**Kick-off: robot-side swivel tool changer, 20 kg class**

Customers with small six-axis robots want to change grippers automatically. Today the hoses and cables wind up when the last axis turns. We need the robot half of a tool changer with a built-in swivel. It stays on the wrist, picks up and releases tools, and passes air and signals however far the axis turns. The tool plate will be designed afterwards, so the coupling face is ours to set.

- **Volume:** 400 a year.
- **Wrist:** ISO 9409-1-40-4-M6: 25 mm centring recess, four M6 on a 40 mm circle, 6 mm dowel.
- **Loads:** 200 N axial, 200 Nm bending, 100 Nm torsion.
- **Size:** at most 90 mm from wrist face to coupling face. Nothing beyond 70 mm from the axis, mating plug and hoses aside. At most 1.25 kg.
- **Tool services:** four air lines, 6 to 10 bar, 150 l/min each; eight electrical lines, 0.5 A at 30 V each. Hoses need M5 ports; the cable needs a male M12 eight-pole A-coded connector.
- **Swivel:** endless, up to 60 rpm in short moves, at most 6 Nm to turn at 6 bar. The cell builder's rotation stop holds the standing side with four M5 screws.
- **Safety:** a held tool must stay on if air and power both fail. Locking and release must work at 6 bar.
- **Surroundings:** indoors, 10 to 50 °C, workshop dust, dry filtered air.
- **Service:** worn seals and contacts facing the tool are changed with the unit on the robot.
- **Cost:** EUR 600 works cost, and no more than EUR 5,000 of tooling in all.

We have our own sheet-metal shop, printers, lathes, machining centres and assembly benches. Regular suppliers do castings, plastic and rubber moulding, heat treatment, grinding, plating, springs and wire forms, laser cutting, and circuit boards.

The designer's answer:

**What the coupling has to hold**

Bending governs. I set the coupling face at 64 mm diameter and put four locking points on a 15 mm radius. When the tool tips about the rim, the points lie 47, 32, 32 and 17 mm from the pivot. The farthest one sees 200,000 × 47 / (47² + 2 × 32² + 17²) = 2,070 N. A quarter of the axial load brings that to about 2,100 N. Torsion gives 100 / (4 × 0.015) = 1,670 N on each.

**A lock that does not depend on air**

Four 8 mm balls in a hollow nose are pushed outward by a cam. The simplest cam is a plain 45 degree cone. With 45 degree flanks in the tool plate, a 2,100 N pull presses its ball inward with about 2,100 N. Before friction, the cone needs that much force on the piston. With the air gone, only a spring is left.

So each ball track has three stages. A 45 degree ramp moves the ball out. A parallel land, about 1.4 mm long, cannot be pushed back by any load. A 7 degree taper then wedges the tool against the face. A new tool stops the piston 0.9 mm short of its end, which leaves travel for wear. If air fails under load, a ball can slip back to the land and the tool slackens by about 0.1 mm, or 0.2 mm once wear has used up that travel, but it stays on as long as the piston stops on the land.

That sets the land's length. On the taper a ball pushes the piston back with tan 7° = 0.123 of its load, less friction; on the land friction only brakes. At a friction of 0.08, a worn lock that slips down all 1.8 mm of taper runs on by 1.8 × (0.123 − 0.08) / 0.08 = 1.0 mm, however high the load. It would overrun a 0.4 mm land. The 1.4 mm land stops it down to a friction of about 0.07.

At its stop the piston holds the balls 2.5 mm proud of the nose. A 7.5 mm stroke lets them drop below its surface.

**Fitting a piston between the wrist screws**

The M6 screws run through the whole stack on the 40 mm circle, so they limit the cylinder. At 31 mm, 1.2 mm of wall remains beside the 6.6 mm screw holes, or 0.9 mm at the air relief.

At 6 bar the closing area, 31 mm less the 10 mm tail, gives 406 N. The opening area, less the 15 mm stem, gives 347 N. The spring adds 55 N locked and resists with 85 N open. Less the spring's 55 N and about 50 N of seal drag, some 240 N remains to free the wedge. I estimate that it needs about 80 N, and more if it runs dry.

A wall behind the cam closes the cylinder round the stem. The 23 mm cam and the 31 mm head therefore cannot be one piece. The cam and stem go in from the front. A brass head goes on from behind, held by a snap ring.

The nose and front plate are one piece of 420 stainless. The thin bridge ahead of each ball is the worst place, with an estimated 740 MPa, so the plate is hardened to about 50 HRC. The piston is case-hardening steel, for the ball tracks.

**Turning without bearings**

The standing housing carries only seal drag and the pull of hoses and cable. Two 55 × 72 × 9 ball bearings would add 18 mm to a 79.1 mm stack and break the 90 mm limit. They would also add cost. Instead an acetal housing runs directly on a hard-anodised, polished aluminium core of 56 mm.

An aluminium housing would add about 150 g net, which uses up the mass allowance, and it would still need bearing surfaces.

Acetal grows more than aluminium. Cooling from 20 to 10 °C closes the bore by about 0.05 mm, and warming to 50 °C takes 0.13 mm of the end play. Clearance of 0.25 mm on diameter and end play of 0.3 mm leave room for both.

**Six air channels in one core**

Four channels feed the tool and two work the lock. Each port opens into its own ring groove, so the core's hole finds air at every angle. O-rings rubbing on the core would be cheapest, but rubber has roughly three times the friction of PTFE. Each O-ring therefore presses a thin PTFE glide ring on the core. I estimate 4.7 Nm at 6 bar; plain rubber would be near 14 Nm.

The channels lie 7.6 mm apart, closer than the 11 mm flanges of the port inserts, so the ports stand in two columns.

The tightest drilling on the tool lines is 3 mm. At 6 bar, 150 l/min is 0.36 l/s of compressed air, or about 50 m/s through 7.1 mm².

**Eight lines across the turn**

A ready-made slip-ring capsule in the centre would have its standing half shut inside turning parts. I put the rings outside, round the rear flange: eight gilded brass rings at 1.4 mm pitch, parted by film barriers, with two wire brushes on each. A slotted comb guides the brushes. A 0.4 mm wire on a 1.15 mm ring has 0.375 mm to spare on each side. End play, comb play and slot play take 0.24 mm of it where the wire leaves its slot. The last 6 mm or so is free, and there the barriers, which stand 0.5 mm above the rings, keep it in its lane.

The brushes and the M12 connector are soldered into one board, so the standing side has no loose wires. On the turning side, short leads run from the rings to a small board in the flange. A 36 mm loop from there takes up the piston's stroke. The leads end in sleeves in the piston, and spring pins plug into these from the front.

**Made from bar, because of the tooling cap**

At 400 a year, EUR 5,000 rules out a mould for the housing or die castings for the metal parts. Housing, core, flange, front plate, piston and head are turned and then milled or drilled. The rear plate, terminal cover, contact block and comb are milled. This asks for round pocket corners, standard drill sizes and lead-ins for seals. The housing's bore and grooves are cut in one chucking. Brushes are bent wire; gasket, label and barriers are laser cut. The only moulded special is the small face seal.

**Bought parts**

Balls, O-rings, glide rings, the 50 × 58 × 4 lip seal, dowels, screws, snap ring, contact pins and sleeves, connector and cap are bought.

**Order of assembly**

1. Wire the contact block and press it into the piston, with the leads drawn through.
2. Load the balls from inside the nose, slide in the piston, then fit head and snap ring.
3. Press inserts and limiters into the housing; fit O-rings and glide rings.
4. Stack the slip rings on their sleeve, feed the leads through the flange's slot, glue the sleeve on and solder the leads to the flange's board.
5. Slide the housing over the core, add flange, spring and lock, and draw the stack together with two M4 screws.
6. Plug in the leads through the flange's bore and cap it. Fit the rear plate, then the cover with board, comb and brushes.
7. Fit face seals and spring pins last, from the front.

**Check against the brief**

- *Wrist:* met. The spigot is 24.99 mm for the 25 mm recess, the 6 mm dowel stands out 4.5 mm, and the four M6 × 80 screws on the 40 mm circle reach 7.3 mm into the wrist.
- *Length, reach, mass:* met, at 79.1 mm of 90, about 63 mm of 70 to the connector's end, and about 1.1 kg of 1.25.
- *Axial, bending and torsion loads:* to be tested, above all the nose at 200 Nm and the 4 mm front dowel at 100 Nm, which would see 100 / 0.02 = 5,000 N without the friction of the screwed joint. The wedge pulls with an estimated 1.6 kN, of which the face seals take 0.54 kN. The tool tips about the rim above roughly 1,060 N × 32 mm = 34 Nm, and the face starts to open on one side before that. So at 200 Nm the balls have to hold a tool that is not tight against the face. That stays open: the buyer must say whether air and signals have to hold there. If so, the lock needs far more pull than this piston gives.
- *Air lines:* four, with M5 ports. Flow and tightness at 10 bar are to be tested, especially hot with hose pull to one side, where O-ring squeeze is least. At 50 °C only about 0.02 mm of the 0.3 mm is left there, less than the cord's tolerance, so I expect leaks. The housing needs shallower seal grooves or a closer bore, and the torque must then be estimated again.
- *Electrical lines:* eight, through the specified M12 connector. Current and contact noise while turning are to be tested.
- *Swivel:* endless by layout, and four M5 holes take the rotation stop. Torque and 60 rpm are to be tested; at 10 bar I expect close to 6 Nm.
- *Tool kept on without air or power:* to be tested, by cutting the air under full load and jolting the tool. No load on the balls pushes the piston back along the land, and the spring holds it forward. A piston that slips off the taper should stop after about 1.0 mm of the 1.4 mm land. With friction below about 0.07 it may run past, and the tool would fall, so the test needs the lock's own grease and a worn lock as well as a new one. If any piston runs past, the land must be made longer, and the stroke with it.
- *Lock and release at 6 bar:* to be tested. Release margin is thin if the wedge runs dry, so greasing matters.
- *Temperature:* running clearances stay open from 10 to 50 °C; sealing when hot is to be tested once the squeeze is raised.
- *Dust:* hub, lip seal, gasket and cap shut in the slip ring; to be tested.
- *Service:* met. Face seals and spring pins come out from the front. Drawing out the whole lock means first unplugging its leads at the rear.
- *Cost and tooling:* not costed. Bar stock, no bearings and catalogue seals serve both aims, but neither EUR 600 nor EUR 5,000 is shown. The parts and the face seal's mould must be priced before release.

design.py (build123d, millimetres) builds the pieces and their assembly, and ends with product, the parts list, where each made piece names the folder of its shop programs. Its other words: bodies: what moves as one, the first standing still; joins: how the copies of a body hold; joints: a tree, each at 0 in the pose drawn; flexible: thin and springy; stops: copies that meet at the end of a range; followers: pushed along until they touch; springs: their two ends; order: each copy with the way it comes from, and how far; show: about six seconds of the product at work; stands: false if it is held, hung or bolted down; mounted: what a wall, door or bench holds; hosted: borne by the machine named in part_of; part_of: the larger machine; yearly: how many are made in a year; spec: the ratings, loads, sizes and flows of such a product; aside: pushed off its place meanwhile; harnesses: wires and cables with their ends, holds and runs, cut to length. Part 1 of 2:

FILE: design.py
"""Swivel tool changer, robot side, 20 kg: ball lock, six air channels, eight signals."""
from math import cos, radians, sin, tan

from build123d import *

# Each piece has z along the swivel axis, toward the tool; angles run from the port side.

# Hole patterns of the turning stack
BOLT_R, BOLTS, BOLT_HOLE = 20, (0, 90, 180, 270), 6.6
TIE_R, TIES, TIE_HOLE = 22.5, (62.5, 242.5), 4.5
AIR_R, AIRS = 22, (120, 150, 300, 330)  # channels 1 to 4
DOWEL_AT, FRONT_DOWEL, ROBOT_DOWEL = 45, 4, 6
GRIP, SLIP = 0.01, 0.03  # dowel holes are finished so much under size to grip, or over size to slip
EDGE = 0.3  # broken edges
LEAD, LEAD_L = 0.4, 1  # lead-in for seals
GLAND_W, GLAND_DEPTH = 2, 1.3  # grooves for O-rings of 1.5 cord

# Front plate; origin on the coupling face
PLATE_D, PLATE_T, RECESS_D, RECESS = 64, 9, 57.5, 0.3
NOSE_D, NOSE_L, NOSE_TAPER, NOSE_TIP_D, NOSE_CHAMFER, NOSE_FILLET = 34, 12, 5, 30, 1.2, 1
NOSE_BORE = 23
BOLT_SINK, BOLT_SEAT, TIE_SINK, TIE_SEAT = 10.6, 6.4, 7.6, 4.4
SEAT_FILLET = 0.3  # leaves the screw heads their whole seat
SEAL_D, SEAL_SEAT, SEAL_BORE, SEAL_PROUD = 8.2, 2.8, 4, 0.6
SEAL_GRIP, SEAL_BEAD = 0.25, (0.7, 2.1)  # a bead holds each face seal in its pocket
SEAL_FOOT = (3.1, 3.6)  # radii of its narrow foot, which leaves the squeezed rubber room
PIN_R, PIN_AT, PIN_HOLE, PIN_DEPTH = 25, 225, 4.02, 7  # ground 4 F7 for the tool plate's diamond pin
SPOT_AT, SPOT_D, SPOT_DEPTH = 22, 5.5, 1
MARK_W, MARK_DEPTH, MARK_FROM, MARK_TO = 1, 0.45, 1.2, 4.2
BALL_D, BALL_R, BALL_Z, BALLS = 8, 15, 6, (45, 135, 225, 315)  # greased; they bear on 45 degree flanks in the tool plate's seats
WINDOW_D, LIP_R, LIP_ANGLE = 8.1, 15.7, 14  # the mouth narrows and keeps the ball in
SPIGOT_L, SPIGOT_SEAL, SPIGOT_PLAY = 4.5, 2.2, 0.06
NOSE_FLOOR, BOSS_D, BOSS_L = 6, 20, 8  # a wall behind the cam closes the cylinder round the piston's stem

# Piston: cam, stem and tail; origin on its face, which stands PISTON_Z ahead of the coupling face without a tool
PISTON_Z, PISTON_NOSE, CAM_PLAY = 11, 1.2, 0.04
RAMP_R, TRACK_R = 9, 5
# Each ball runs up a ramp, over a land that no load can push back, and onto a taper that wedges the tool tight.
# The land is 1.4 long, to stop a piston that slips back off the taper.
# On a new tool the piston stalls half way up the taper, 0.9 short of its stop; the rest takes up wear.
RAMP_ANGLE, TAPER_ANGLE, TAKE_UP, TAPER_END = 45, 7, 0.22, 6.5
VENT = 0.3  # a flute at the end of each track vents the room behind the cam
STROKE, BALL_TRAVEL = 7.5, 2.8
CAM_L, STEM_D, TAIL_D, TAIL_L, PISTON_PLAY, ROOT_FILLET = 9, 15, 10, 27.5, 0.1, 0.5
WIRE_ROOM_D, WIRE_ROOM_L, WIRE_BORE = 12, 16.5, 5  # the leads gather behind the solder cups
BUSH_L, BUSH_GRIP, BUSH_BORE, BUSH_RIM_D, BUSH_RIM = 6, 0.2, 3, 7.5, 1  # a split bush grips them where they leave the tail

# Piston head; origin on its front face
CYLINDER_D, HEAD_L, HEAD_SEAL = 31, 6.5, 4  # 6 bar lock with 406 N and unlock with 347 N
FLATS, FLATS_L, FLATS_PLAY = (-6.5, 5.5), 1.5, 0.05  # the stem's two flats fit a slot in the head, one way round only
CLIP_ROOT, CLIP_D, CLIP_T, CLIP_GROOVE = 9.4, 12, 0.8, 0.9  # a snap ring keeps the head on the stem
GUIDE_D, GUIDE_R, GUIDE_AT, GUIDE_L, GUIDE_IN = 3, 11, 0, 16, 4
GUIDE_SEAT, GUIDE_HOLE, GUIDE_DEPTH = 2.98, 3.1, GUIDE_L - GUIDE_IN + 0.5  # 0.5 deeper than the pin reaches when the lock is open
SPRING_D, SPRING_WIRE, SPRING_L, SPRING_FREE, SPRING_COILS = 16, 1.6, 22, 36, 5.5  # 55 N locked, 85 N open
HEAD_START = PISTON_Z + PLATE_T + BOSS_L
STEM_L, HEAD_END = HEAD_START + FLATS_L, HEAD_START + HEAD_L
PISTON_L = HEAD_END + TAIL_L
PISTON_SEALS = [(STEM_D, PISTON_Z + NOSE_FLOOR + 2.2), (TAIL_D, HEAD_END - 2.2), (TAIL_D, PISTON_L - 3)]  # bore and depth

# Contact block; origin on the piston's face
BLOCK_D, BLOCK_PROUD, BLOCK_IN, BLOCK_PRESS = 14, 1, 8, 0.08
KEY_R, KEY_D, KEY_BLEND, KEY_PLAY = 7.2, 2, 1, 0.1
CONTACT_R, CONTACT_MOUTH, CONTACTS = 4.5, 2.4, [22.5 + 45 * i for i in range(8)]  # the tool's 1.5 pins reach 4 into the mouths
CONTACT_D, CONTACT_SEAT, CONTACT_L = 1.8, 4, 9  # sleeves, which stay in the block
PROBE_D, PROBE_IN = 1.3, 5.4  # the spring pins plug into them, and pull out from the front with a tube extractor

# Housing; origin on its front face
HOUSING_D, FLAT, HOUSING_L, END_PLAY = 90, 41, 52, 0.15
CORNER_R, CORNERS, CORNER_SINK = 39, (30, 60, 120, 150, 210, 240, 300, 330), 10
REAR_SCREWS = (30, 150, 210, 330)  # M5 into the rear plate
STOP_HOLE, STOP_HOLES = 5.5, [a for a in CORNERS if a not in REAR_SCREWS]  # the upper and lower pairs take the rotation stop
LIMITER_D, LIMITER_L = 7.5, 8  # steel sleeves keep the screws' force off the acetal
REBATE_D, REBATE = 67, 1.2  # centres the rear plate; its floor is the rear thrust face
CORNER_SEAT, SWIVEL_L = HOUSING_L - LIMITER_L, HOUSING_L - REBATE
PORTS = [(-8, 45), (8, 38.5), (-8, 30.5), (8, 22.5), (-8, 14.5), (8, 6.5)]  # y and depth of ports 1 to 6
POCKET_AT, POCKET_L, POCKET_W, POCKET_FLOOR = 45, 36, 12, 42.8
LABEL_T, LABEL_PLAY, TUCK, TUCK_H = 0.5, 0.1, 0.4, 0.6  # acetal takes no glue, so the label's ends spring into undercuts
SWIVEL_D, SWIVEL_PLAY, CHANNEL_PITCH = 56, 0.25, 7.6
GROOVE_D, GROOVE_W, GLIDE_T, GLIDE_W = 60, 2.2, 0.5, 2  # each swivel seal presses a thin, greased PTFE glide ring on the core
CHANNEL_D, CHANNEL_W, PASSAGE_D, PORT_DEPTH = 61, 2, 3, 9.5
CHANNELS = [SWIVEL_L / 2 + (2.5 - i) * CHANNEL_PITCH for i in range(6)]
SWIVEL_SEALS = [SWIVEL_L / 2 + (3 - i) * CHANNEL_PITCH for i in range(7)]

# Port insert; origin under its flange
INSERT_D, INSERT_T, PORT_THREAD, PORT_MOUTH = 11, 1, 5, 0.1  # M5 port of ISO 16030
KNURL_D, KNURL_SEAT, INSERT_L, INSERT_TIP = 8, 7.9, 8, 0.4  # a diamond knurl holds it against torque and pull
PORT_NECK_D, PORT_NECK_L, PORT_GLAND_D = 7, 1.5, 8.6  # its O-ring goes on the neck before it is pressed in

# Core; origin on its front face
CORE_L = SWIVEL_L + 2 * END_PLAY
CYLINDER_L = BOSS_L + HEAD_L + STROKE
SPRING_ROOM_D, SPRING_FLOOR = 17, CYLINDER_L - STROKE + SPRING_L
AIR_BORE, JOINT_D, JOINT_DEPTH = 5, 9, 1.15
CHANNELS_Z = [-END_PLAY - depth for depth in CHANNELS]
AIR_DEPTHS = [PASSAGE_D / 2 - z for z in CHANNELS_Z[:4]]
LOCK_HOLE, OPEN_AT, CLOSE_AT, CLOSE_SLANT = 2.5, 20, 210, 42
SPOT_FACE_D, SPOT_FACE_DEPTH = 3, 1.5  # gives the slanted drill a square start
RELIEF, RELIEF_W, RELIEF_RAMP = 0.3, 3.2, 0.6  # the cross holes open into shallow grooves, so no seal meets their edges
CORE_DOWEL_IN, FRONT_DOWEL_L, REGISTER_D, REGISTER_L = 10, 14, 25, 3

# Slip ring; rings and barriers are stacked against the sleeve's shoulder and bonded with epoxy
SLEEVE_D, BARRIER_D, SHOULDER_T, GLUE = 55, 59, 1, 0.06
RING_D, RING_T, BARRIER_T = 58, 1.15, 0.25
NOTCH_W, NOTCH_DEPTH, NOTCH_STAGGER = 1, 0.6, 3  # each ring's lead is soldered in a notch before the rings are stacked
RING_PITCH = RING_T + BARRIER_T
SLEEVE_L = SHOULDER_T + 8 * RING_PITCH
RINGS = [SHOULDER_T + RING_T / 2 + i * RING_PITCH for i in range(8)]
BRUSH_WIRE, BRUSH_Y, BRUSH_ANGLE, BRUSH_BEND, BRUSH_TIP, BRUSH_TAIL = 0.4, 1.5, 70, 1, 1.2, 0.8
BRUSH_PRELOAD = 10  # degrees that each brush springs toward its ring when free; the rings carry contact grease

# Rear flange; origin on the face that meets the core
FLANGE_L, NECK_D, RIM_D = 19, 52, 50  # the rear seal's lip runs on the rim
COLLAR_D, COLLAR_T = 63, 2  # the housing runs between this thrust collar and the front plate
NECK_END = COLLAR_T + SLEEVE_L
ROBOT_DOWEL_L, ROBOT_DOWEL_OUT = 32, 4.5
ROBOT_SPIGOT_D, ROBOT_SPIGOT_L = 24.99, 4  # 25 h7 of ISO 9409-1-40-4-M6
CAVITY_D, SLOT_AT, SLOT_W, SLOT_R, TIE_THREAD, CAP_L = 20, 135, 6, 24.5, 10.5, 4
BAY_W, BAY_R, LOOP_R = 12.5, 16, 10  # a bay across the bore takes the lead board at one end, and the swing of the leads' loop at the other
LEDGE = NECK_END - 4  # the board lies on two ledges, with its header behind it

# Lead board, which joins the rings' leads to the piston's; origin on the swivel axis, x along the flange's slot, z toward the robot
LEAD_SCREW_R, LEAD_SCREW_Y, LEAD_PLAY, LEAD_CORNER = 20, 7.5, 0.25, 0.5
LEAD_SCREWS = [(LEAD_SCREW_R, side * LEAD_SCREW_Y) for side in (-1, 1)]
HEADER_R, HEADER_PITCH = 11.5, 1  # mouth of a JST SH header, whose plug passes the 10 bores of piston head and core
LAND_HOLE, LAND_R, LAND_STAGGER, LAND_RIM = 0.6, 18, 1.4, 1.2  # plated holes for the rings' leads
LANDS = [(LAND_R + LAND_STAGGER * (i % 2), HEADER_PITCH * (3.5 - i)) for i in range(8)]
TAB_R, TAB_NECK, TAB_GAP, TAB_HEAD = 2, 4, 3, 1.2  # a 2.5 cable tie goes round the neck of a tab

# Wiring. Net, colour after DIN 47100 and slip ring of each line, in the pin order of M12 connector, lead plug and contact block
LINES = [("+24V", "white", 2), ("GND", "brown", 4), ("COUPLED", "green", 6), ("S1", "yellow", 8),
         ("S2", "grey", 7), ("S3", "pink", 5), ("S4", "blue", 3), ("SPARE", "red", 1)]
LINE_AMPS, BUNDLE_D = 0.5, 2.8
RING_LEADS = [13 + i for i in range(8)]  # long enough to stand the lead board up in the bay's mouth for soldering
FAN_DEPTH, FAN_L, SLEEVED_L, LOOP_L, PLUG_LEAD = 22.5, 10.5, 38.5, 36, 7  # where the leads gather in the piston, and their free lengths from the cups on
LOOP = [(-1, -11.5), (-6.5, -6.5), (-10.5, -0.5), (-5.5, 4)]  # x and z on the lead board; the loop swings free in the bay over the whole stroke

# Rear plate; origin on the housing's rear face
REAR_T = 2
PILOT_L, PILOT_PLAY = 1, 0.15  # enters the housing's rebate
HUB_D, HUB_BORE, HUB_L, HUB_FILLET = 68, 64, 17.5, 5.5  # encloses the slip ring
LIP_SEAL_D, LIP_SEAL_W = 58, 4
PAD_W, GATE_W, GATE_L = 49, 23, 14  # a pad, flush with the housing's flat, carries the cover and locates the comb
LUG_T, LUG_INSET, REAR_THREAD, REAR_HOLE = 7.5, 2.2, 9.2, 10.5  # the pad and the lug opposite are tapped for the rear screws

# Terminal cover and brush board; origin on the connector's axis, z outward, y toward the tool
PLUG_DEPTH, COVER_THREAD = 40, 7.5  # from the housing's front face; tapped depth in housing and pad
COVER_W, COVER_H, COVER_WALL, COVER_FRONT, COVER_CORNER = 37, 10, 2, 17, 2
COVER_REAR = HOUSING_L + HUB_L - PLUG_DEPTH
COVER_HOLE, HOUSING_TAPS, PAD_TAPS = 3.4, [(-11, 12.5), (11, 12.5)], [(-15, -25), (15, -25)]
COVER_SCREWS = HOUSING_TAPS + PAD_TAPS
GASKET_T, GASKET_SEAT, COVER_LAND = 1.5, 1.25, 1  # a land at each end of the cover limits the squeeze
BOARD_Z, BOARD_T, BOARD_W, BOARD_FRONT, BOARD_REAR = 2, 1.6, 22.4, 8.5, 26
BOARD_TOP = BOARD_Z + BOARD_T
BOARD_GAP, ROOM_CORNER = 0.7, 1.5
TAIL_ROOM_W, TAIL_ROOM_L, TAIL_ROOM = 6, 14, 6.5  # over the brushes' solder joints and the comb's screws
BOARD_SCREWS, BOARD_THREAD, BOARD_TAP_HOLE = [(-9, -9), (9, -9)], 4, 4.7  # M2, from inside the cover
BOARD_HOLE, PLUG_HOLE, BRUSH_HOLE = 2.4, 1, 0.6
PLUG_THREAD, PLUG_L, PLUG_CUP, PLUG_CUP_L, PLUG_PIN_R = 12, 14, 8.2, 9, 2.75  # M12 x 1, eight-pole, A-coded, IEC 61076-2-101
PLUG_FLATS, PLUG_BODY, PLUG_PLAY = 14, COVER_H - COVER_WALL - BOARD_TOP, 0.4

# Places along the axis, from the coupling face
HOUSING_Z = -PLATE_T - END_PLAY
REAR_Z = HOUSING_Z - HOUSING_L
FLANGE_Z = -PLATE_T - CORE_L
PLUG_Z = HOUSING_Z - PLUG_DEPTH
RINGS_Z = [FLANGE_Z - COLLAR_T - depth for depth in RINGS]
NOTCHES = [SLOT_AT + NOTCH_STAGGER * (-1) ** i for i in range(8)]

# Brush comb, whose slots lead each brush onto its ring; origin as the rear plate's, x toward the board
COMB_R, COMB_TOP, COMB_PLAY, COMB_STEP = 29.9, FLAT + BOARD_Z, 0.04, 1.4  # the step clears the thrust collar
COMB_SCREW_Y, COMB_HOLE, COMB_HOLE_DEPTH = 8, 1.7, 5.5
SAW_D, SAW_W, SAW_X, WELL_W, WELL_FLOOR = 20, 0.5, 27, 6, 36
BRUSHES_Z = [z - REAR_Z for z in RINGS_Z]
WELL_Z, WELL_L = sum(BRUSHES_Z) / 8, 7 * RING_PITCH + 2 * SAW_W
WELL_Y = REAR_Z + WELL_Z - PLUG_Z
COMB_SCREWS = [(side * COMB_SCREW_Y, WELL_Y) for side in (-1, 1)]


def polar(r, angle):
    return r * cos(radians(angle)), r * sin(radians(angle))


def around(r, angles, z=0):
    return [Pos(*polar(r, a), z) for a in angles]


def radial(angle, r, z):
    """A plane that faces outward, r from the axis, with its x along the axis."""
    return Plane((*polar(r, angle), z), x_dir=(0, 0, 1), z_dir=(*polar(1, angle), 0))


PLUG_PINS = [polar(PLUG_PIN_R, -57 + 49 * i) for i in range(7)] + [(0, 0)]
UP, DOWN = (Align.CENTER, Align.CENTER, Align.MIN), (Align.CENTER, Align.CENTER, Align.MAX)


def drill(d, depth):
    """A blind hole of full diameter to depth, with the drill's point."""
    with BuildPart() as hole:
        with BuildSketch(Plane.XZ):
            Polygon((0, 0), (0, -depth - d / 2 / tan(radians(59))), (d / 2, -depth), (d / 2, 0), align=None)
        revolve(axis=Axis.Z)
    return hole.part


def tube(outside, inside, length, align=Align.CENTER):
    with BuildPart() as part:
        Cylinder(outside / 2, length, align=align)
        Hole(inside / 2)
    return part.part


def gland(d):
    """The O-ring groove for a piston that runs in a bore of d."""
    return tube(d + 1, d - 2 * GLAND_DEPTH, GLAND_W)


def outline(inset=0):
    with BuildSketch() as sketch:
        Circle(HOUSING_D / 2 - inset)
        Rectangle(2 * (FLAT - inset), 2 * (FLAT - inset), mode=Mode.INTERSECT)
    return sketch.sketch


def keyed(d, key):
    with BuildSketch() as sketch:
        Circle(d / 2)
        with Locations((KEY_R, 0)):
            Circle(key / 2)
        fillet([v for v in sketch.vertices() if abs(v.Y) > key / 4], KEY_BLEND)
    return sketch.sketch


def nose_r(z):
    return NOSE_D / 2 - z * tan(radians(NOSE_TAPER))


def make_front_plate():
    bore, stem, boss, spigot = NOSE_BORE / 2, STEM_D / 2, BOSS_D / 2, (CYLINDER_D - SPIGOT_PLAY) / 2
    step, end = -PLATE_T - SPIGOT_L, -PLATE_T - BOSS_L
    with BuildPart() as plate:
        with BuildSketch(Plane.XZ) as section:
            Polygon((bore, NOSE_L - EDGE), (bore, -NOSE_FLOOR), (stem + LEAD, -NOSE_FLOOR), (stem, -NOSE_FLOOR - LEAD_L), (stem, end),
                    (boss, end), (boss, step), (spigot - EDGE, step), (spigot, step + EDGE),
                    (spigot, -PLATE_T), (PLATE_D / 2 - EDGE, -PLATE_T), (PLATE_D / 2, EDGE - PLATE_T), (PLATE_D / 2, 0),
                    (RECESS_D / 2, 0), (RECESS_D / 2, -RECESS), (nose_r(-RECESS), -RECESS),
                    (nose_r(NOSE_L - NOSE_CHAMFER), NOSE_L - NOSE_CHAMFER), (NOSE_TIP_D / 2, NOSE_L), (bore + EDGE, NOSE_L), align=None)
            fillet(section.vertices().sort_by_distance((NOSE_D / 2, 0, 0))[0], NOSE_FILLET)
            fillet([section.vertices().sort_by_distance(root)[0] for root in ((bore, -NOSE_FLOOR, 0), (boss, step, 0))], ROOT_FILLET)
        revolve(axis=Axis.Z)
        with Locations((0, 0, -PLATE_T - SPIGOT_SEAL)):
            add(gland(CYLINDER_D), mode=Mode.SUBTRACT)
        with Locations(around(BOLT_R, BOLTS, NOSE_L)):
            CounterBoreHole(BOLT_HOLE / 2, BOLT_SINK / 2, NOSE_L + BOLT_SEAT)
        with Locations(around(TIE_R, TIES)):
            CounterBoreHole(TIE_HOLE / 2, TIE_SINK / 2, TIE_SEAT)
        with Locations(around(AIR_R, AIRS)):
            CounterBoreHole(SEAL_BORE / 2, SEAL_D / 2, SEAL_SEAT)
        sunk = plate.edges().filter_by(GeomType.CIRCLE).filter_by_position(Axis.Z, -BOLT_SEAT - EDGE, EDGE - SEAL_SEAT)
        fillet([e for e in sunk if round(2 * e.radius, 1) in (BOLT_SINK, TIE_SINK, SEAL_D)], SEAT_FILLET)
        for r, angles, d, seat in (BOLT_R, BOLTS, BOLT_HOLE, BOLT_SEAT), (TIE_R, TIES, TIE_HOLE, TIE_SEAT):
            with Locations(around(r, angles, -seat)):  # clears the radius under each head
                Cone(d / 2, d / 2 + EDGE, EDGE, align=DOWN, mode=Mode.SUBTRACT)
        with Locations(around(BOLT_R, [DOWEL_AT])):
            Hole((FRONT_DOWEL + SLIP) / 2)
        with Locations(around(PIN_R, [PIN_AT])):
            add(drill(PIN_HOLE, PIN_DEPTH), mode=Mode.SUBTRACT)
        with Locations(around(PIN_R, [SPOT_AT])):
            add(drill(SPOT_D, SPOT_DEPTH), mode=Mode.SUBTRACT)
        with Locations([radial(a, LIP_R, BALL_Z) for a in BALLS]):  # ball windows
            Cylinder(WINDOW_D / 2, BALL_D, align=DOWN, mode=Mode.SUBTRACT)
            Cone(WINDOW_D / 2, WINDOW_D / 2 - 2 * tan(radians(LIP_ANGLE)), 2, align=UP, mode=Mode.SUBTRACT)
        with BuildSketch(radial(DOWEL_AT, PLATE_D / 2, -(MARK_FROM + MARK_TO) / 2)):  # index mark
            SlotCenterToCenter(MARK_TO - MARK_FROM, MARK_W)
        extrude(amount=-MARK_DEPTH, taper=45, mode=Mode.SUBTRACT)
    return plate.part


def ramp_path():
    """Centre line (r, z) of a ball track: ramp, land and locking taper."""
    ramp, taper, room = tan(radians(RAMP_ANGLE)), tan(radians(TAPER_ANGLE)), TRACK_R - BALL_D / 2
    top, land = RAMP_R + TRACK_R / cos(radians(RAMP_ANGLE)), BALL_R + room - TAKE_UP
    knee = BALL_Z - PISTON_Z + TAKE_UP / taper + room * tan(radians(TAPER_ANGLE / 2))
    return [(top - TRACK_R * ramp, TRACK_R), (land, (top - land) / ramp), (land, knee), (land + (knee + TAPER_END) * taper, -TAPER_END)]


def make_piston():
    cam, stem, tail = (NOSE_BORE - CAM_PLAY) / 2, (STEM_D - PISTON_PLAY) / 2, (TAIL_D - PISTON_PLAY) / 2
    with BuildPart() as track:
        path = [Vector(r, 0, z) for r, z in ramp_path()]
        for start, end in zip(path, path[1:]):
            with Locations(Plane(start, x_dir=(0, 1, 0), z_dir=end - start)):
                Cylinder(TRACK_R, (end - start).length, align=UP)
        with Locations(path[2]):
            Sphere(TRACK_R)
        with Locations((NOSE_BORE / 2 - VENT + KEY_D / 2, 0)):
            Cylinder(KEY_D / 2, CAM_L, align=DOWN)
    with BuildPart() as piston:
        with BuildSketch(Plane.XZ) as section:
            Polygon((0, 0), (0, -PISTON_L), (tail - EDGE, -PISTON_L), (tail, EDGE - PISTON_L), (tail, -STEM_L), (stem, -STEM_L),
                    (stem, -CAM_L), (cam - EDGE, -CAM_L), (cam, EDGE - CAM_L), (cam, 0), align=None)
            fillet(section.vertices().sort_by_distance((cam, 0, 0))[0], PISTON_NOSE)
            fillet([section.vertices().sort_by_distance(root)[0] for root in ((stem, -CAM_L, 0), (tail, -STEM_L, 0))], ROOT_FILLET)
        revolve(axis=Axis.Z)
        for d, depth in PISTON_SEALS:
            with Locations((0, 0, -depth)):
                add(gland(d), mode=Mode.SUBTRACT)
        with Locations((0, 0, -HEAD_END)):
            add(tube(STEM_D, CLIP_ROOT, CLIP_GROOVE, DOWN), mode=Mode.SUBTRACT)
        with Locations([(x + side * (STEM_D - FLATS_PLAY) / 2, 0, -STEM_L) for x, side in zip(FLATS, (-1, 1))]):
            Box(STEM_D, STEM_D, FLATS_L + EDGE, align=UP, mode=Mode.SUBTRACT)
        with PolarLocations(0, len(BALLS), BALLS[0]):
            add(track.part, mode=Mode.SUBTRACT)
        extrude(keyed(BLOCK_D, KEY_D + 2 * KEY_PLAY), -BLOCK_IN, mode=Mode.SUBTRACT)
        add(drill(WIRE_ROOM_D, WIRE_ROOM_L), mode=Mode.SUBTRACT)
        Hole(WIRE_BORE / 2)
        with Locations((0, 0, -PISTON_L)):
            Cone(WIRE_BORE / 2 + EDGE, WIRE_BORE / 2, EDGE, align=UP, mode=Mode.SUBTRACT)
    return piston.part


def make_lead_bush():
    bore, seat, rim = BUSH_BORE / 2, (WIRE_BORE + BUSH_GRIP) / 2, BUSH_RIM_D / 2
    with BuildPart() as bush:
        with BuildSketch(Plane.XZ) as section:
            Polygon((bore, -BUSH_RIM), (rim, -BUSH_RIM), (rim, 0), (seat, 0), (seat, BUSH_L - LEAD_L), (seat - LEAD, BUSH_L), (bore, BUSH_L), align=None)
            fillet(section.vertices().sort_by_distance((bore, -BUSH_RIM))[0], BUSH_RIM)  # bell mouth
        revolve(axis=Axis.Z)
        Box(BUSH_RIM_D, 0.1, 2 * BUSH_L, align=(Align.MIN, Align.CENTER, Align.CENTER), mode=Mode.SUBTRACT)  # split
    return bush.part


def make_piston_head():
    rim, bore = (CYLINDER_D - PISTON_PLAY) / 2, TAIL_D / 2
    with BuildPart() as head:
        with BuildSketch(Plane.XZ):
            Polygon((bore + LEAD, 0), (bore + LEAD, -FLATS_L), (bore, -FLATS_L - LEAD_L), (bore, -HEAD_L), (rim - EDGE, -HEAD_L),
                    (rim, EDGE - HEAD_L), (rim, -EDGE), (rim - EDGE, 0), align=None)
        revolve(axis=Axis.Z)
        with Locations((0, 0, -HEAD_SEAL)):
            add(gland(CYLINDER_D), mode=Mode.SUBTRACT)
        with Locations((sum(FLATS) / 2, 0)):
            Box(FLATS[1] - FLATS[0], CYLINDER_D, FLATS_L, align=DOWN, mode=Mode.SUBTRACT)
        with Locations(Pos(*polar(GUIDE_R, GUIDE_AT), -HEAD_L) * Rot(180, 0, 0)):
            add(drill(GUIDE_SEAT, GUIDE_IN + 0.5), mode=Mode.SUBTRACT)
    return head.part


def make_contact_block():
    with BuildPart() as block:
        Cylinder((BLOCK_D + BLOCK_PRESS) / 2, BLOCK_PROUD, align=UP)
        chamfer(block.edges().sort_by(Axis.Z)[-1], EDGE)
        extrude(keyed(BLOCK_D + BLOCK_PRESS, KEY_D), -BLOCK_IN)
        chamfer(block.edges().group_by(Axis.Z)[0], EDGE)  # lead-in
        with Locations(around(CONTACT_R, CONTACTS, BLOCK_PROUD)):
            CounterBoreHole(CONTACT_D / 2, CONTACT_MOUTH / 2, BLOCK_PROUD + CONTACT_SEAT)
    return block.part


def make_pin_sleeve():
    with BuildPart() as sleeve:
        Cylinder(CONTACT_MOUTH / 2 - 0.1, 0.4, align=UP)
        Cylinder(CONTACT_D / 2 + 0.02, CONTACT_L - 3, align=DOWN)
        Cylinder(0.6, CONTACT_L, align=DOWN)  # solder cup
        with Locations((0, 0, -1)):
            Cone(CONTACT_D / 2, CONTACT_D / 2 + 0.08, 0.8, align=DOWN)  # barb
        Hole(PROBE_D / 2 - 0.01, PROBE_IN)
    return sleeve.part


def make_spring_pin():
    with BuildPart() as pin:
        Cylinder(0.55, 2, align=UP)  # plunger
        fillet(pin.edges().sort_by(Axis.Z)[-1], 0.5)
        Cylinder(PROBE_D / 2, PROBE_IN, align=DOWN)
    return pin.part


def make_face_seal():
    bore, lip, bead, top = SEAL_BORE / 2, SEAL_D / 2 - 0.1, SEAL_D / 2 + SEAL_GRIP, SEAL_SEAT + SEAL_PROUD
    with BuildPart() as seal:
        with BuildSketch(Plane.XZ) as section:
            Polygon((SEAL_FOOT[0], 0), (SEAL_FOOT[1], 0), (bead, SEAL_BEAD[0]), (bead, SEAL_BEAD[1]), (lip, SEAL_SEAT - RECESS),
                    (lip, top), (bore, top), (bore, SEAL_BEAD[1]), align=None)
            fillet(section.vertices().sort_by_distance((bore, top))[0], 0.8)
        revolve(axis=Axis.Z)
    return seal.part


def make_housing():
    bore = (SWIVEL_D + SWIVEL_PLAY) / 2
    with BuildPart() as housing:
        extrude(outline(), -HOUSING_L)
        with Locations(Pos(0, 0, -HOUSING_L) * Rot(180, 0, 0)):
            CounterBoreHole(bore, REBATE_D / 2, REBATE)
        mouths, rebate, _ = housing.edges().filter_by(GeomType.CIRCLE).group_by(SortBy.RADIUS)
        chamfer([*mouths, rebate.sort_by(Axis.Z)[0]], EDGE)
        with Locations([(0, 0, -depth) for depth in SWIVEL_SEALS]):
            Cylinder(GROOVE_D / 2, GROOVE_W, mode=Mode.SUBTRACT)
        with Locations([(0, 0, -depth) for depth in CHANNELS]):
            Cylinder(CHANNEL_D / 2, CHANNEL_W, mode=Mode.SUBTRACT)
        with Locations(around(CORNER_R, CORNERS)):
            CounterBoreHole(LIMITER_D / 2, CORNER_SINK / 2, CORNER_SEAT)
        with Locations([Pos(FLAT, y, -depth) * Rot(0, 90, 0) for y, depth in PORTS]):
            CounterBoreHole(KNURL_SEAT / 2, PORT_GLAND_D / 2, PORT_NECK_L, PORT_DEPTH)
            Cone(PORT_GLAND_D / 2, PORT_GLAND_D / 2 + EDGE, EDGE, align=DOWN, mode=Mode.SUBTRACT)
        with Locations([Pos(FLAT, y, -depth) * Rot(0, 90, 0) for (y, _), depth in zip(PORTS, CHANNELS)]):
            Cylinder(PASSAGE_D / 2, FLAT - bore + PASSAGE_D, align=DOWN, mode=Mode.SUBTRACT)
        with Locations([Pos(-FLAT, x, y - PLUG_DEPTH) * Rot(0, -90, 0) for x, y in HOUSING_TAPS]):
            add(drill(3, COVER_THREAD + 1), mode=Mode.SUBTRACT)  # M3 for the terminal cover
        with BuildSketch(radial(POCKET_AT, POCKET_FLOOR, -HOUSING_L / 2)):
            SlotOverall(POCKET_L, POCKET_W)
        extrude(amount=HOUSING_D / 2 - POCKET_FLOOR, mode=Mode.SUBTRACT)
        with BuildSketch(radial(POCKET_AT, POCKET_FLOOR, -HOUSING_L / 2)):
            SlotOverall(POCKET_L + 2 * TUCK, POCKET_W)
        extrude(amount=TUCK_H, mode=Mode.SUBTRACT)
    return housing.part


def make_label():
    with BuildPart() as label:
        with BuildSketch():
            SlotOverall(POCKET_L + 2 * TUCK - LABEL_PLAY, POCKET_W - LABEL_PLAY)
        extrude(amount=LABEL_T)
    return label.part


def make_port_insert():
    port, knurl, neck = PORT_THREAD / 2, KNURL_D / 2, PORT_NECK_D / 2
    with BuildPart() as insert:
        with BuildSketch(Plane.XZ):
            Polygon((port, -INSERT_L), (knurl - INSERT_TIP, -INSERT_L), (knurl, INSERT_TIP - INSERT_L), (knurl, -PORT_NECK_L),
                    (neck, -PORT_NECK_L), (neck, 0), (INSERT_D / 2, 0), (INSERT_D / 2, INSERT_T),
                    (port + PORT_MOUTH, INSERT_T), (port, INSERT_T - PORT_MOUTH), align=None)
        revolve(axis=Axis.Z)
    return insert.part


def relief(r, floor, z):
    """Corners (r, z) of a shallow groove with sloping flanks, from front to rear."""
    half = RELIEF_W / 2
    return [(r, z + half + RELIEF_RAMP), (floor, z + half), (floor, z - half), (r, z - half - RELIEF_RAMP)]


OUTER_RELIEFS = [corner for z in CHANNELS_Z[::-1] for corner in relief(SWIVEL_D / 2, SWIVEL_D / 2 - RELIEF, z)]
INNER_RELIEF = relief(CYLINDER_D / 2, CYLINDER_D / 2 + RELIEF, CHANNELS_Z[5])
SPOT_FACE = radial(CLOSE_AT, SWIVEL_D / 2 - RELIEF, CHANNELS_Z[4]).location * Rot(0, CLOSE_SLANT, 0) * Pos(0, 0, -SPOT_FACE_DEPTH)


def cross_holes():
    """Mouth, diameter and depth of the drillings that take each channel into the core."""
    r = SWIVEL_D / 2 - RELIEF
    return [*[(radial(a, r, z).location, PASSAGE_D, r - AIR_R) for a, z in zip(AIRS, CHANNELS_Z)],
            (SPOT_FACE, LOCK_HOLE, (r - SPRING_ROOM_D / 2) / cos(radians(CLOSE_SLANT))),
            (radial(OPEN_AT, r, CHANNELS_Z[5]).location, LOCK_HOLE, r - CYLINDER_D / 2 + 1)]


def make_core():
    r, bore, room, tail = SWIVEL_D / 2, CYLINDER_D / 2, SPRING_ROOM_D / 2, TAIL_D / 2
    register = REGISTER_L + EDGE - CORE_L
    with BuildPart() as core:
        with BuildSketch(Plane.XZ):
            Polygon((bore + LEAD, 0), (bore, -LEAD_L), *INNER_RELIEF, (bore, -CYLINDER_L), (room, -CYLINDER_L), (room, -SPRING_FLOOR),
                    (tail + LEAD, -SPRING_FLOOR), (tail, -SPRING_FLOOR - LEAD_L), (tail, register), (REGISTER_D / 2, register),
                    (REGISTER_D / 2, -CORE_L), (r - LEAD, -CORE_L), (r, LEAD_L - CORE_L), *OUTER_RELIEFS[::-1], (r, -EDGE), (r - EDGE, 0), align=None)
        revolve(axis=Axis.Z)
        with Locations(around(BOLT_R, BOLTS)):
            Hole(BOLT_HOLE / 2)
        with Locations(around(TIE_R, TIES)):
            Hole(TIE_HOLE / 2)
        for place, depth in zip(around(AIR_R, AIRS), AIR_DEPTHS):
            with Locations(place):
                add(drill(AIR_BORE, depth), mode=Mode.SUBTRACT)
                Cylinder(JOINT_D / 2, JOINT_DEPTH, align=DOWN, mode=Mode.SUBTRACT)
        for mouth, d, depth in cross_holes():
            with Locations(mouth * Pos(0, 0, d)):
                add(drill(d, depth + d), mode=Mode.SUBTRACT)
        with Locations(SPOT_FACE):
            Cylinder(SPOT_FACE_D / 2, 2 * SPOT_FACE_DEPTH + 1, align=UP, mode=Mode.SUBTRACT)
        with Locations(around(GUIDE_R, [GUIDE_AT], -CYLINDER_L)):
            add(drill(GUIDE_HOLE, GUIDE_DEPTH), mode=Mode.SUBTRACT)
        with Locations(around(BOLT_R, [DOWEL_AT])):
            add(drill(FRONT_DOWEL - GRIP, CORE_DOWEL_IN + 1), mode=Mode.SUBTRACT)
        with Locations(Pos(*polar(BOLT_R, DOWEL_AT), -CORE_L) * Rot(180, 0, 0)):
            add(drill(ROBOT_DOWEL + SLIP, CORE_DOWEL_IN + 1), mode=Mode.SUBTRACT)
    return core.part


def bay():
    with BuildSketch() as sketch:
        with Locations(polar((BAY_R - LOOP_R) / 2, SLOT_AT)):
            SlotCenterToCenter(BAY_R + LOOP_R, BAY_W, rotation=SLOT_AT)
    return sketch.sketch


def make_rear_flange():
    register, spigot, end = (REGISTER_D - SPIGOT_PLAY) / 2, ROBOT_SPIGOT_D / 2, -FLANGE_L - ROBOT_SPIGOT_L
    rim, neck, collar = RIM_D / 2, NECK_D / 2, COLLAR_D / 2
    with BuildPart() as flange:
        with BuildSketch(Plane.XZ):
            Polygon((CAVITY_D / 2, end), (spigot - EDGE, end), (spigot, end + EDGE), (spigot, -FLANGE_L), (rim - LEAD, -FLANGE_L),
                    (rim, LEAD_L - FLANGE_L), (rim, -NECK_END), (neck, -NECK_END), (neck, -COLLAR_T), (collar, -COLLAR_T), (collar, -EDGE), (collar - EDGE, 0),
                    (register, 0), (register, REGISTER_L - EDGE), (register - EDGE, REGISTER_L), (CAVITY_D / 2, REGISTER_L), align=None)
        revolve(axis=Axis.Z)
        with Locations(around(BOLT_R, BOLTS)):
            Hole(BOLT_HOLE / 2)
        with Locations(around(BOLT_R, [DOWEL_AT])):
            Hole((ROBOT_DOWEL - GRIP) / 2)
        with Locations(around(TIE_R, TIES)):
            add(drill(4, TIE_THREAD + 1.5), mode=Mode.SUBTRACT)  # M4
        with BuildSketch(Plane.XY.offset(REGISTER_L)):  # way for the rings' leads; it opens through the neck and leaves the collar whole
            with Locations(polar(SLOT_R / 2, SLOT_AT)):
                SlotCenterToCenter(SLOT_R, SLOT_W, rotation=SLOT_AT)
            add(bay())
        extrude(amount=-REGISTER_L - NECK_END, mode=Mode.SUBTRACT)
        with BuildSketch():  # ledges of the lead board
            with Locations(polar(LEAD_SCREW_R, SLOT_AT)):
                SlotCenterToCenter(2 * LEAD_SCREW_Y, SLOT_W, rotation=SLOT_AT + 90)
        extrude(amount=-LEDGE, mode=Mode.SUBTRACT)
        with Locations([Rot(0, 0, SLOT_AT) * Pos(x, y, -LEDGE) for x, y in LEAD_SCREWS]):
            add(drill(2, BOARD_TAP_HOLE), mode=Mode.SUBTRACT)  # M2
    return flange.part


def make_ring_sleeve():
    with BuildPart() as sleeve:
        add(tube(SLEEVE_D - GLUE, NECK_D + GLUE, SLEEVE_L, DOWN))
        with Locations((SLEEVE_D / 2, 0)):
            Box(2 * SLOT_W, SLOT_W, SLEEVE_L, align=DOWN, mode=Mode.SUBTRACT)
        add(tube(BARRIER_D, NECK_D + GLUE, SHOULDER_T, DOWN))
        Cone((NECK_D + GLUE) / 2, (NECK_D + GLUE) / 2 + EDGE, EDGE, align=DOWN, mode=Mode.SUBTRACT)  # clears the root of the flange's collar
    return sleeve.part


def make_slip_ring():
    with BuildPart() as ring:
        add(tube(RING_D, SLEEVE_D, RING_T))
        with Locations((SLEEVE_D / 2, 0)):
            Box(2 * NOTCH_DEPTH, NOTCH_W, RING_T, mode=Mode.SUBTRACT)
    return ring.part


def make_barrier():
    return tube(BARRIER_D, SLEEVE_D, BARRIER_T, UP)


def lead_outline():
    root, ear = TAB_R + TAB_GAP / 2, SLOT_W - 2 * LEAD_PLAY
    with BuildSketch() as sketch:
        with Locations((root, 0)):
            Rectangle(LEAD_SCREW_R - root, BAY_W - 2 * LEAD_PLAY, align=(Align.MIN, Align.CENTER))
            Rectangle(TAB_GAP, TAB_NECK, align=(Align.MAX, Align.CENTER))
        with Locations((root - TAB_GAP, 0)):  # keeps the tie on the neck
            Rectangle(TAB_HEAD, TAB_NECK + 2 * TAB_HEAD, align=(Align.MAX, Align.CENTER))
        with Locations((LEAD_SCREW_R, 0)):
            SlotCenterToCenter(2 * LEAD_SCREW_Y, ear, rotation=90)
        with Locations((LAND_R + LAND_STAGGER + LAND_RIM, 0)):  # the rear rings' leads rise through this notch
            Rectangle(ear, SLOT_W, align=(Align.MIN, Align.CENTER), mode=Mode.SUBTRACT)
        fillet([v for v in sketch.vertices() if abs(v.Y) < BAY_W / 2], LEAD_CORNER)
    return sketch.sketch


def make_lead_board():
    with BuildPart() as board:
        extrude(lead_outline(), BOARD_T)
        for d, places in (BOARD_HOLE, LEAD_SCREWS), (LAND_HOLE, LANDS):
            with Locations(places):
                Hole(d / 2)
    return board.part


def make_snap_ring():
    with BuildPart() as ring:
        add(tube(CLIP_D, CLIP_ROOT, CLIP_T, DOWN))
        with Locations((CLIP_D / 2, 0)):
            Box(CLIP_D, 2, CLIP_T, align=DOWN, mode=Mode.SUBTRACT)
    return ring.part


def make_cap():
    with BuildPart() as cap:
        Cylinder(CAVITY_D / 2 - 0.1, CAP_L, align=UP)
        with Locations((0, 0, 1), (0, 0, CAP_L - 1)):
            Cylinder(CAVITY_D / 2 + 0.15, 0.6)  # sealing ribs
        Cylinder(CAVITY_D / 2 - 0.8, CAP_L - 0.8, align=UP, mode=Mode.SUBTRACT)
        Cylinder(1.5, CAP_L, align=UP)  # to pull it by
    return cap.part


def make_lip_seal():
    lip, seat = RIM_D / 2 - 0.2, LIP_SEAL_D / 2 + 0.05
    with BuildPart() as seal:
        with BuildSketch(Plane.XZ):
            Polygon((seat, 0), (seat, LIP_SEAL_W), (lip + 1, LIP_SEAL_W), (lip, 1.2), (lip + 0.8, 0.8), (lip + 1.8, LIP_SEAL_W - 1),
                    (seat - 1, LIP_SEAL_W - 1), (seat - 1, 0), align=None)
        revolve(axis=Axis.Z)
    return seal.part


def brush_legs():
    """Lengths from the brush's tail to its corner, and from there to its tip, past the ring that it lies on."""
    y, x = polar((RING_D + BRUSH_WIRE) / 2, BRUSH_ANGLE)
    arm = (y - BRUSH_Y) / sin(radians(BRUSH_ANGLE))
    return FLAT + BOARD_TOP + BRUSH_TAIL - x - arm * cos(radians(BRUSH_ANGLE)), arm + BRUSH_TIP


def make_brush():
    stem, arm = brush_legs()
    with BuildPart() as brush:
        with BuildLine():
            FilletPolyline((0, 0), (stem, 0), Vector(stem, 0) + polar(arm, BRUSH_ANGLE), radius=BRUSH_BEND)
        with BuildSketch(Plane.YZ):
            Circle(BRUSH_WIRE / 2)
        sweep()
    return brush.part


def comb_outline():
    with BuildSketch() as sketch:
        Rectangle(COMB_TOP, BOARD_W, align=(Align.MIN, Align.CENTER))
        Circle(COMB_R, mode=Mode.SUBTRACT)
    return sketch.sketch


def make_brush_comb():
    top = Plane((COMB_TOP, 0, WELL_Z), x_dir=(0, 1, 0), z_dir=(1, 0, 0))
    with BuildPart() as comb:
        extrude(Pos(0, 0, -COMB_PLAY) * comb_outline(), 2 * COMB_PLAY - GATE_L)
        Cylinder(HUB_BORE / 2, COMB_STEP, align=DOWN, mode=Mode.SUBTRACT)
        with Locations([(SAW_X, 0, z) for z in BRUSHES_Z]):
            Cylinder(SAW_D / 2, SAW_W, mode=Mode.SUBTRACT)
        with BuildSketch(top):  # room for the brushes' stems to spring
            RectangleRounded(WELL_W, WELL_L, 1.5)
        extrude(amount=WELL_FLOOR - COMB_TOP, mode=Mode.SUBTRACT)
        with Locations([top.location * Pos(side * COMB_SCREW_Y, 0) for side in (-1, 1)]):
            add(drill(COMB_HOLE, COMB_HOLE_DEPTH), mode=Mode.SUBTRACT)
    return comb.part


def hub_outline(radius=HUB_FILLET, lug=False):
    """The hub with the cover's pad, and near the plate also with the lug opposite."""
    with BuildSketch() as sketch:
        Circle(HUB_D / 2)
        add(outline() & Rectangle(FLAT, PAD_W, align=(Align.MAX, Align.CENTER), mode=Mode.PRIVATE))
        if lug:
            add(outline(LUG_INSET) & Rectangle(FLAT, PAD_W, align=(Align.MIN, Align.CENTER), mode=Mode.PRIVATE))
        if radius:
            fillet([v for v in sketch.vertices() if abs(abs(v.Y) - PAD_W / 2) < EDGE and abs(v.X) < HUB_D / 2], radius)
    return sketch.sketch


def make_rear_plate():
    with BuildPart() as plate:
        extrude(outline(), -REAR_T)
        extrude(hub_outline(lug=True), -LUG_T)
        extrude(hub_outline(), -HUB_L)
        Cylinder((REBATE_D - PILOT_PLAY) / 2, PILOT_L, align=UP)
        with Locations((0, 0, PILOT_L)):
            CounterBoreHole(LIP_SEAL_D / 2, HUB_BORE / 2, PILOT_L + GATE_L)
            with Locations((-FLAT, 0)):
                Box(FLAT, GATE_W, PILOT_L + GATE_L, align=DOWN, mode=Mode.SUBTRACT)
        with Locations(around(CORNER_R, STOP_HOLES)):
            Hole(STOP_HOLE / 2)
        with Locations(around(CORNER_R, REAR_SCREWS)):
            add(drill(5, REAR_HOLE), mode=Mode.SUBTRACT)  # M5
        with Locations([Pos(-FLAT, x, y + PLUG_Z - REAR_Z) * Rot(0, -90, 0) for x, y in PAD_TAPS]):
            add(drill(3, COVER_THREAD + 1), mode=Mode.SUBTRACT)  # M3
    return plate.part


BOARD_OUTLINE = [(-BOARD_W / 2, -BOARD_REAR), (BOARD_W / 2, -BOARD_REAR), (BOARD_W / 2, BOARD_FRONT), (-BOARD_W / 2, BOARD_FRONT)]
BRUSH_HOLES = [[(side * BRUSH_Y, z - PLUG_Z) for side in (-1, 1)] for z in RINGS_Z]


def make_brush_board():
    with BuildPart() as board:
        with BuildSketch():
            Polygon(*BOARD_OUTLINE, align=None)
        extrude(amount=BOARD_T)
        for d, places in (BOARD_HOLE, BOARD_SCREWS + COMB_SCREWS), (PLUG_HOLE, PLUG_PINS), (BRUSH_HOLE, sum(BRUSH_HOLES, [])):
            with Locations(places):
                Hole(d / 2)
    return board.part


def panel(width, front, rear, corner):
    """A rounded rectangle from y = front to y = -rear."""
    with BuildSketch() as sketch:
        with Locations((0, (front - rear) / 2)):
            RectangleRounded(width, front + rear, corner)
    return sketch.sketch


COVER_OUTLINE = panel(COVER_W, COVER_FRONT, COVER_REAR, COVER_CORNER)
BOARD_ROOM = panel(BOARD_W + 2 * BOARD_GAP, BOARD_FRONT + BOARD_GAP, BOARD_REAR + BOARD_GAP, ROOM_CORNER)
PLUG_ROOM = panel(PLUG_FLATS + PLUG_PLAY, BOARD_FRONT, BOARD_FRONT, 4)  # holds the connector against turning


def make_gasket():
    with BuildPart() as gasket:
        with BuildSketch():
            add(panel(COVER_W - 2 * EDGE, COVER_FRONT - COVER_LAND - EDGE, COVER_REAR - COVER_LAND - EDGE, ROOM_CORNER))
            add(BOARD_ROOM, mode=Mode.SUBTRACT)
            with Locations(COVER_SCREWS):
                Circle(COVER_HOLE / 2, mode=Mode.SUBTRACT)
        extrude(amount=GASKET_T)
    return gasket.part


def make_terminal_cover():
    with BuildPart() as cover:
        extrude(COVER_OUTLINE, COVER_H)
        chamfer(cover.edges().group_by(Axis.Z)[-1], EDGE)
        with Locations((0, (COVER_FRONT - COVER_REAR) / 2)):
            Box(COVER_W, COVER_FRONT + COVER_REAR - 2 * COVER_LAND, GASKET_SEAT, align=UP, mode=Mode.SUBTRACT)
        extrude(BOARD_ROOM, BOARD_TOP, mode=Mode.SUBTRACT)
        extrude(PLUG_ROOM, COVER_H - COVER_WALL, mode=Mode.SUBTRACT)
        with BuildSketch():
            with Locations((0, WELL_Y)):
                SlotCenterToCenter(2 * COMB_SCREW_Y, TAIL_ROOM_W)
                SlotCenterToCenter(TAIL_ROOM_L - TAIL_ROOM_W, TAIL_ROOM_W, rotation=90)
        extrude(amount=TAIL_ROOM, mode=Mode.SUBTRACT)
        with Locations([Pos(x, y, BOARD_TOP) * Rot(180, 0, 0) for x, y in BOARD_SCREWS]):
            add(drill(2, BOARD_TAP_HOLE), mode=Mode.SUBTRACT)  # M2
        Hole((PLUG_THREAD + PLUG_PLAY) / 2)
        with Locations(COVER_SCREWS):
            Hole(COVER_HOLE / 2)
    return cover.part


def make_connector():
    mouth = PLUG_BODY + PLUG_L
    with BuildPart() as plug:
        with BuildSketch():
            RegularPolygon(PLUG_FLATS / 2, 6, major_radius=False, rotation=30)
        extrude(amount=PLUG_BODY)
        Cylinder(PLUG_THREAD / 2, mouth, align=UP)
        with Locations((0, 0, mouth - PLUG_CUP_L)):
            Cylinder(PLUG_CUP / 2, PLUG_CUP_L, align=UP, mode=Mode.SUBTRACT)
            with Locations((0, -PLUG_CUP / 2)):
                Cylinder(0.7, PLUG_CUP_L - 1, align=UP)  # key
        with Locations([(x, y, -BOARD_T - 1) for x, y in PLUG_PINS]):
            Cylinder(0.4, BOARD_T + mouth - 2, align=UP)
    return plug.part


def make_nut(d, flats, height):
    with BuildPart() as nut:
        with BuildSketch():
            RegularPolygon(flats / 2, 6, major_radius=False, rotation=30)
            Circle(d / 2, mode=Mode.SUBTRACT)
        extrude(amount=height)
    return nut.part


def make_screw(d, length, head, height, key):
    with BuildPart() as screw:
        Cylinder(head / 2, height, align=UP)
        Cylinder(d / 2, length, align=DOWN)
        rims = screw.edges().filter_by(GeomType.CIRCLE).sort_by(Axis.Z)
        chamfer([rims[0], *rims.group_by(SortBy.RADIUS)[-1]], d / 16)
        with BuildSketch(Plane.XY.offset(height)):
            RegularPolygon(key / 2, 6, major_radius=False, rotation=30)
        extrude(amount=-0.55 * height, mode=Mode.SUBTRACT)
    return screw.part

def make_dowel(d, length):
    with BuildPart() as dowel:
        Cylinder(d / 2, length, align=UP)
        chamfer(dowel.edges().filter_by(GeomType.CIRCLE), d / 10)
    return dowel.part


def make_o_ring(bore, cord):
    return Torus((bore + cord) / 2, cord / 2)


POSE = Pos(0, 0, FLAT) * Rot(90, 0, 0)
COVER = POSE * Plane((-FLAT, 0, PLUG_Z), x_dir=(0, -1, 0), z_dir=(-1, 0, 0)).location


def at(z, r=0, angle=0):
    return POSE * Pos(*polar(r, angle), z)


LEAD_BOARD = at(FLANGE_Z - LEDGE + BOARD_T) * Rot(0, 0, SLOT_AT) * Rot(180, 0, 0)

if __name__ == "__main__":
    ball, insert, face_seal, spring_pin = Sphere(BALL_D / 2), make_port_insert(), make_face_seal(), make_spring_pin()
    slip_ring, barrier, brush, pin_sleeve = make_slip_ring(), make_barrier(), make_brush(), make_pin_sleeve()
    brush_tail = -FLAT - BOARD_TOP - BRUSH_TAIL
    board_screws = [COVER * Pos(x, y, BOARD_Z) for x, y in BOARD_SCREWS] + [LEAD_BOARD * Pos(x, y) for x, y in LEAD_SCREWS]
    assembly = Compound(children=[
        at(HOUSING_Z) * make_housing(),  # Housing-1
        *[at(HOUSING_Z - depth) * Pos(FLAT, y) * Rot(0, 90, 0) * insert for y, depth in PORTS],  # Port insert
        *[at(HOUSING_Z - depth) * Pos(FLAT - PORT_NECK_L + 0.6, y) * Rot(0, 90, 0) * make_o_ring(7, 1) for y, depth in PORTS],  # Port seal
        *[at(REAR_Z, CORNER_R, a) * tube(LIMITER_D + 0.06, STOP_HOLE, LIMITER_L, UP) for a in CORNERS],  # Limiter
        *[at(HOUSING_Z - depth) * make_o_ring(57, 1.8) for depth in SWIVEL_SEALS],  # Swivel seal
        *[at(HOUSING_Z - depth) * tube(SWIVEL_D + 2 * GLIDE_T, SWIVEL_D, GLIDE_W) for depth in SWIVEL_SEALS],  # Glide ring
        POSE * radial(POCKET_AT, POCKET_FLOOR, HOUSING_Z - HOUSING_L / 2).location * make_label(),  # Label-1
        at(REAR_Z) * make_rear_plate(),  # Rear plate-1
        at(REAR_Z - HUB_L) * make_lip_seal(),  # Rear seal-1
        *[at(HOUSING_Z - CORNER_SEAT, CORNER_R, a) * make_screw(5, 16, 8.5, 5, 4) for a in REAR_SCREWS],  # Rear screw
        at(0) * make_front_plate(),  # Front plate-1
        *[at(BALL_Z, BALL_R, a) * ball for a in BALLS],  # Ball
        *[at(-SEAL_SEAT, AIR_R, a) * face_seal for a in AIRS],  # Face seal
        *[at(-BOLT_SEAT, BOLT_R, a) * make_screw(6, 80, 10, 6, 5) for a in BOLTS],  # Mounting screw
        *[at(-TIE_SEAT, TIE_R, a) * make_screw(4, 65, 7, 4, 3) for a in TIES],  # Assembly screw
        at(-PLATE_T - SPIGOT_SEAL) * make_o_ring(28.5, 1.5),  # Spigot seal-1
        at(-PLATE_T) * make_core(),  # Core-1
        *[at(-PLATE_T - JOINT_DEPTH / 2, AIR_R, a) * make_o_ring(6, 1.5) for a in AIRS],  # Joint seal
        at(-PLATE_T - CORE_DOWEL_IN, BOLT_R, DOWEL_AT) * make_dowel(FRONT_DOWEL, FRONT_DOWEL_L),  # Front dowel-1
        at(PISTON_Z) * make_piston(),  # Piston-1
        at(PISTON_Z - HEAD_START) * make_piston_head(),  # Piston head-1
        at(PISTON_Z - HEAD_END) * make_snap_ring(),  # Snap ring-1
        at(PISTON_Z - PISTON_SEALS[0][1]) * make_o_ring(12.5, 1.5),  # Stem seal-1
        at(PISTON_Z - HEAD_START - HEAD_SEAL) * make_o_ring(28.5, 1.5),  # Head seal-1
        *[at(PISTON_Z - depth) * make_o_ring(7.5, 1.5) for _, depth in PISTON_SEALS[1:]],  # Tail seal
        at(PISTON_Z - HEAD_END + GUIDE_IN - GUIDE_L, GUIDE_R, GUIDE_AT) * make_dowel(GUIDE_D, GUIDE_L),  # Guide pin-1
        at(-PLATE_T - SPRING_FLOOR) * tube(SPRING_D, SPRING_D - 2 * SPRING_WIRE, SPRING_L, UP),  # Lock spring-1
        at(PISTON_Z) * make_contact_block(),  # Contact block-1
        *[at(PISTON_Z - CONTACT_SEAT, CONTACT_R, a) * pin_sleeve for a in CONTACTS],  # Pin sleeve
        *[at(PISTON_Z - CONTACT_SEAT, CONTACT_R, a) * spring_pin for a in CONTACTS],  # Spring pin
        at(PISTON_Z - PISTON_L) * make_lead_bush(),  # Lead bush-1
        at(FLANGE_Z) * make_rear_flange(),  # Rear flange-1
        at(FLANGE_Z - FLANGE_L - ROBOT_DOWEL_OUT, BOLT_R, DOWEL_AT) * make_dowel(ROBOT_DOWEL, ROBOT_DOWEL_L),  # Robot dowel-1
        LEAD_BOARD * make_lead_board(),  # Lead board-1
        at(FLANGE_Z - FLANGE_L - ROBOT_SPIGOT_L) * make_cap(),  # Cap-1
        at(FLANGE_Z - COLLAR_T) * Rot(0, 0, SLOT_AT) * make_ring_sleeve(),  # Ring sleeve-1
        *[at(z) * Rot(0, 0, a) * slip_ring for z, a in zip(RINGS_Z, NOTCHES)],  # Slip ring
        *[at(z - RING_T / 2 - BARRIER_T) * barrier for z in RINGS_Z],  # Barrier
        *[at(z) * Rot(flip, 0, 0) * Pos(brush_tail, BRUSH_Y) * brush for z in RINGS_Z for flip in (0, 180)],  # Brush
        at(REAR_Z) * Rot(0, 0, 180) * make_brush_comb(),  # Brush comb-1
        COVER * make_gasket(),  # Cover gasket-1
        COVER * make_terminal_cover(),  # Terminal cover-1
        COVER * Pos(0, 0, BOARD_Z) * make_brush_board(),  # Brush board-1
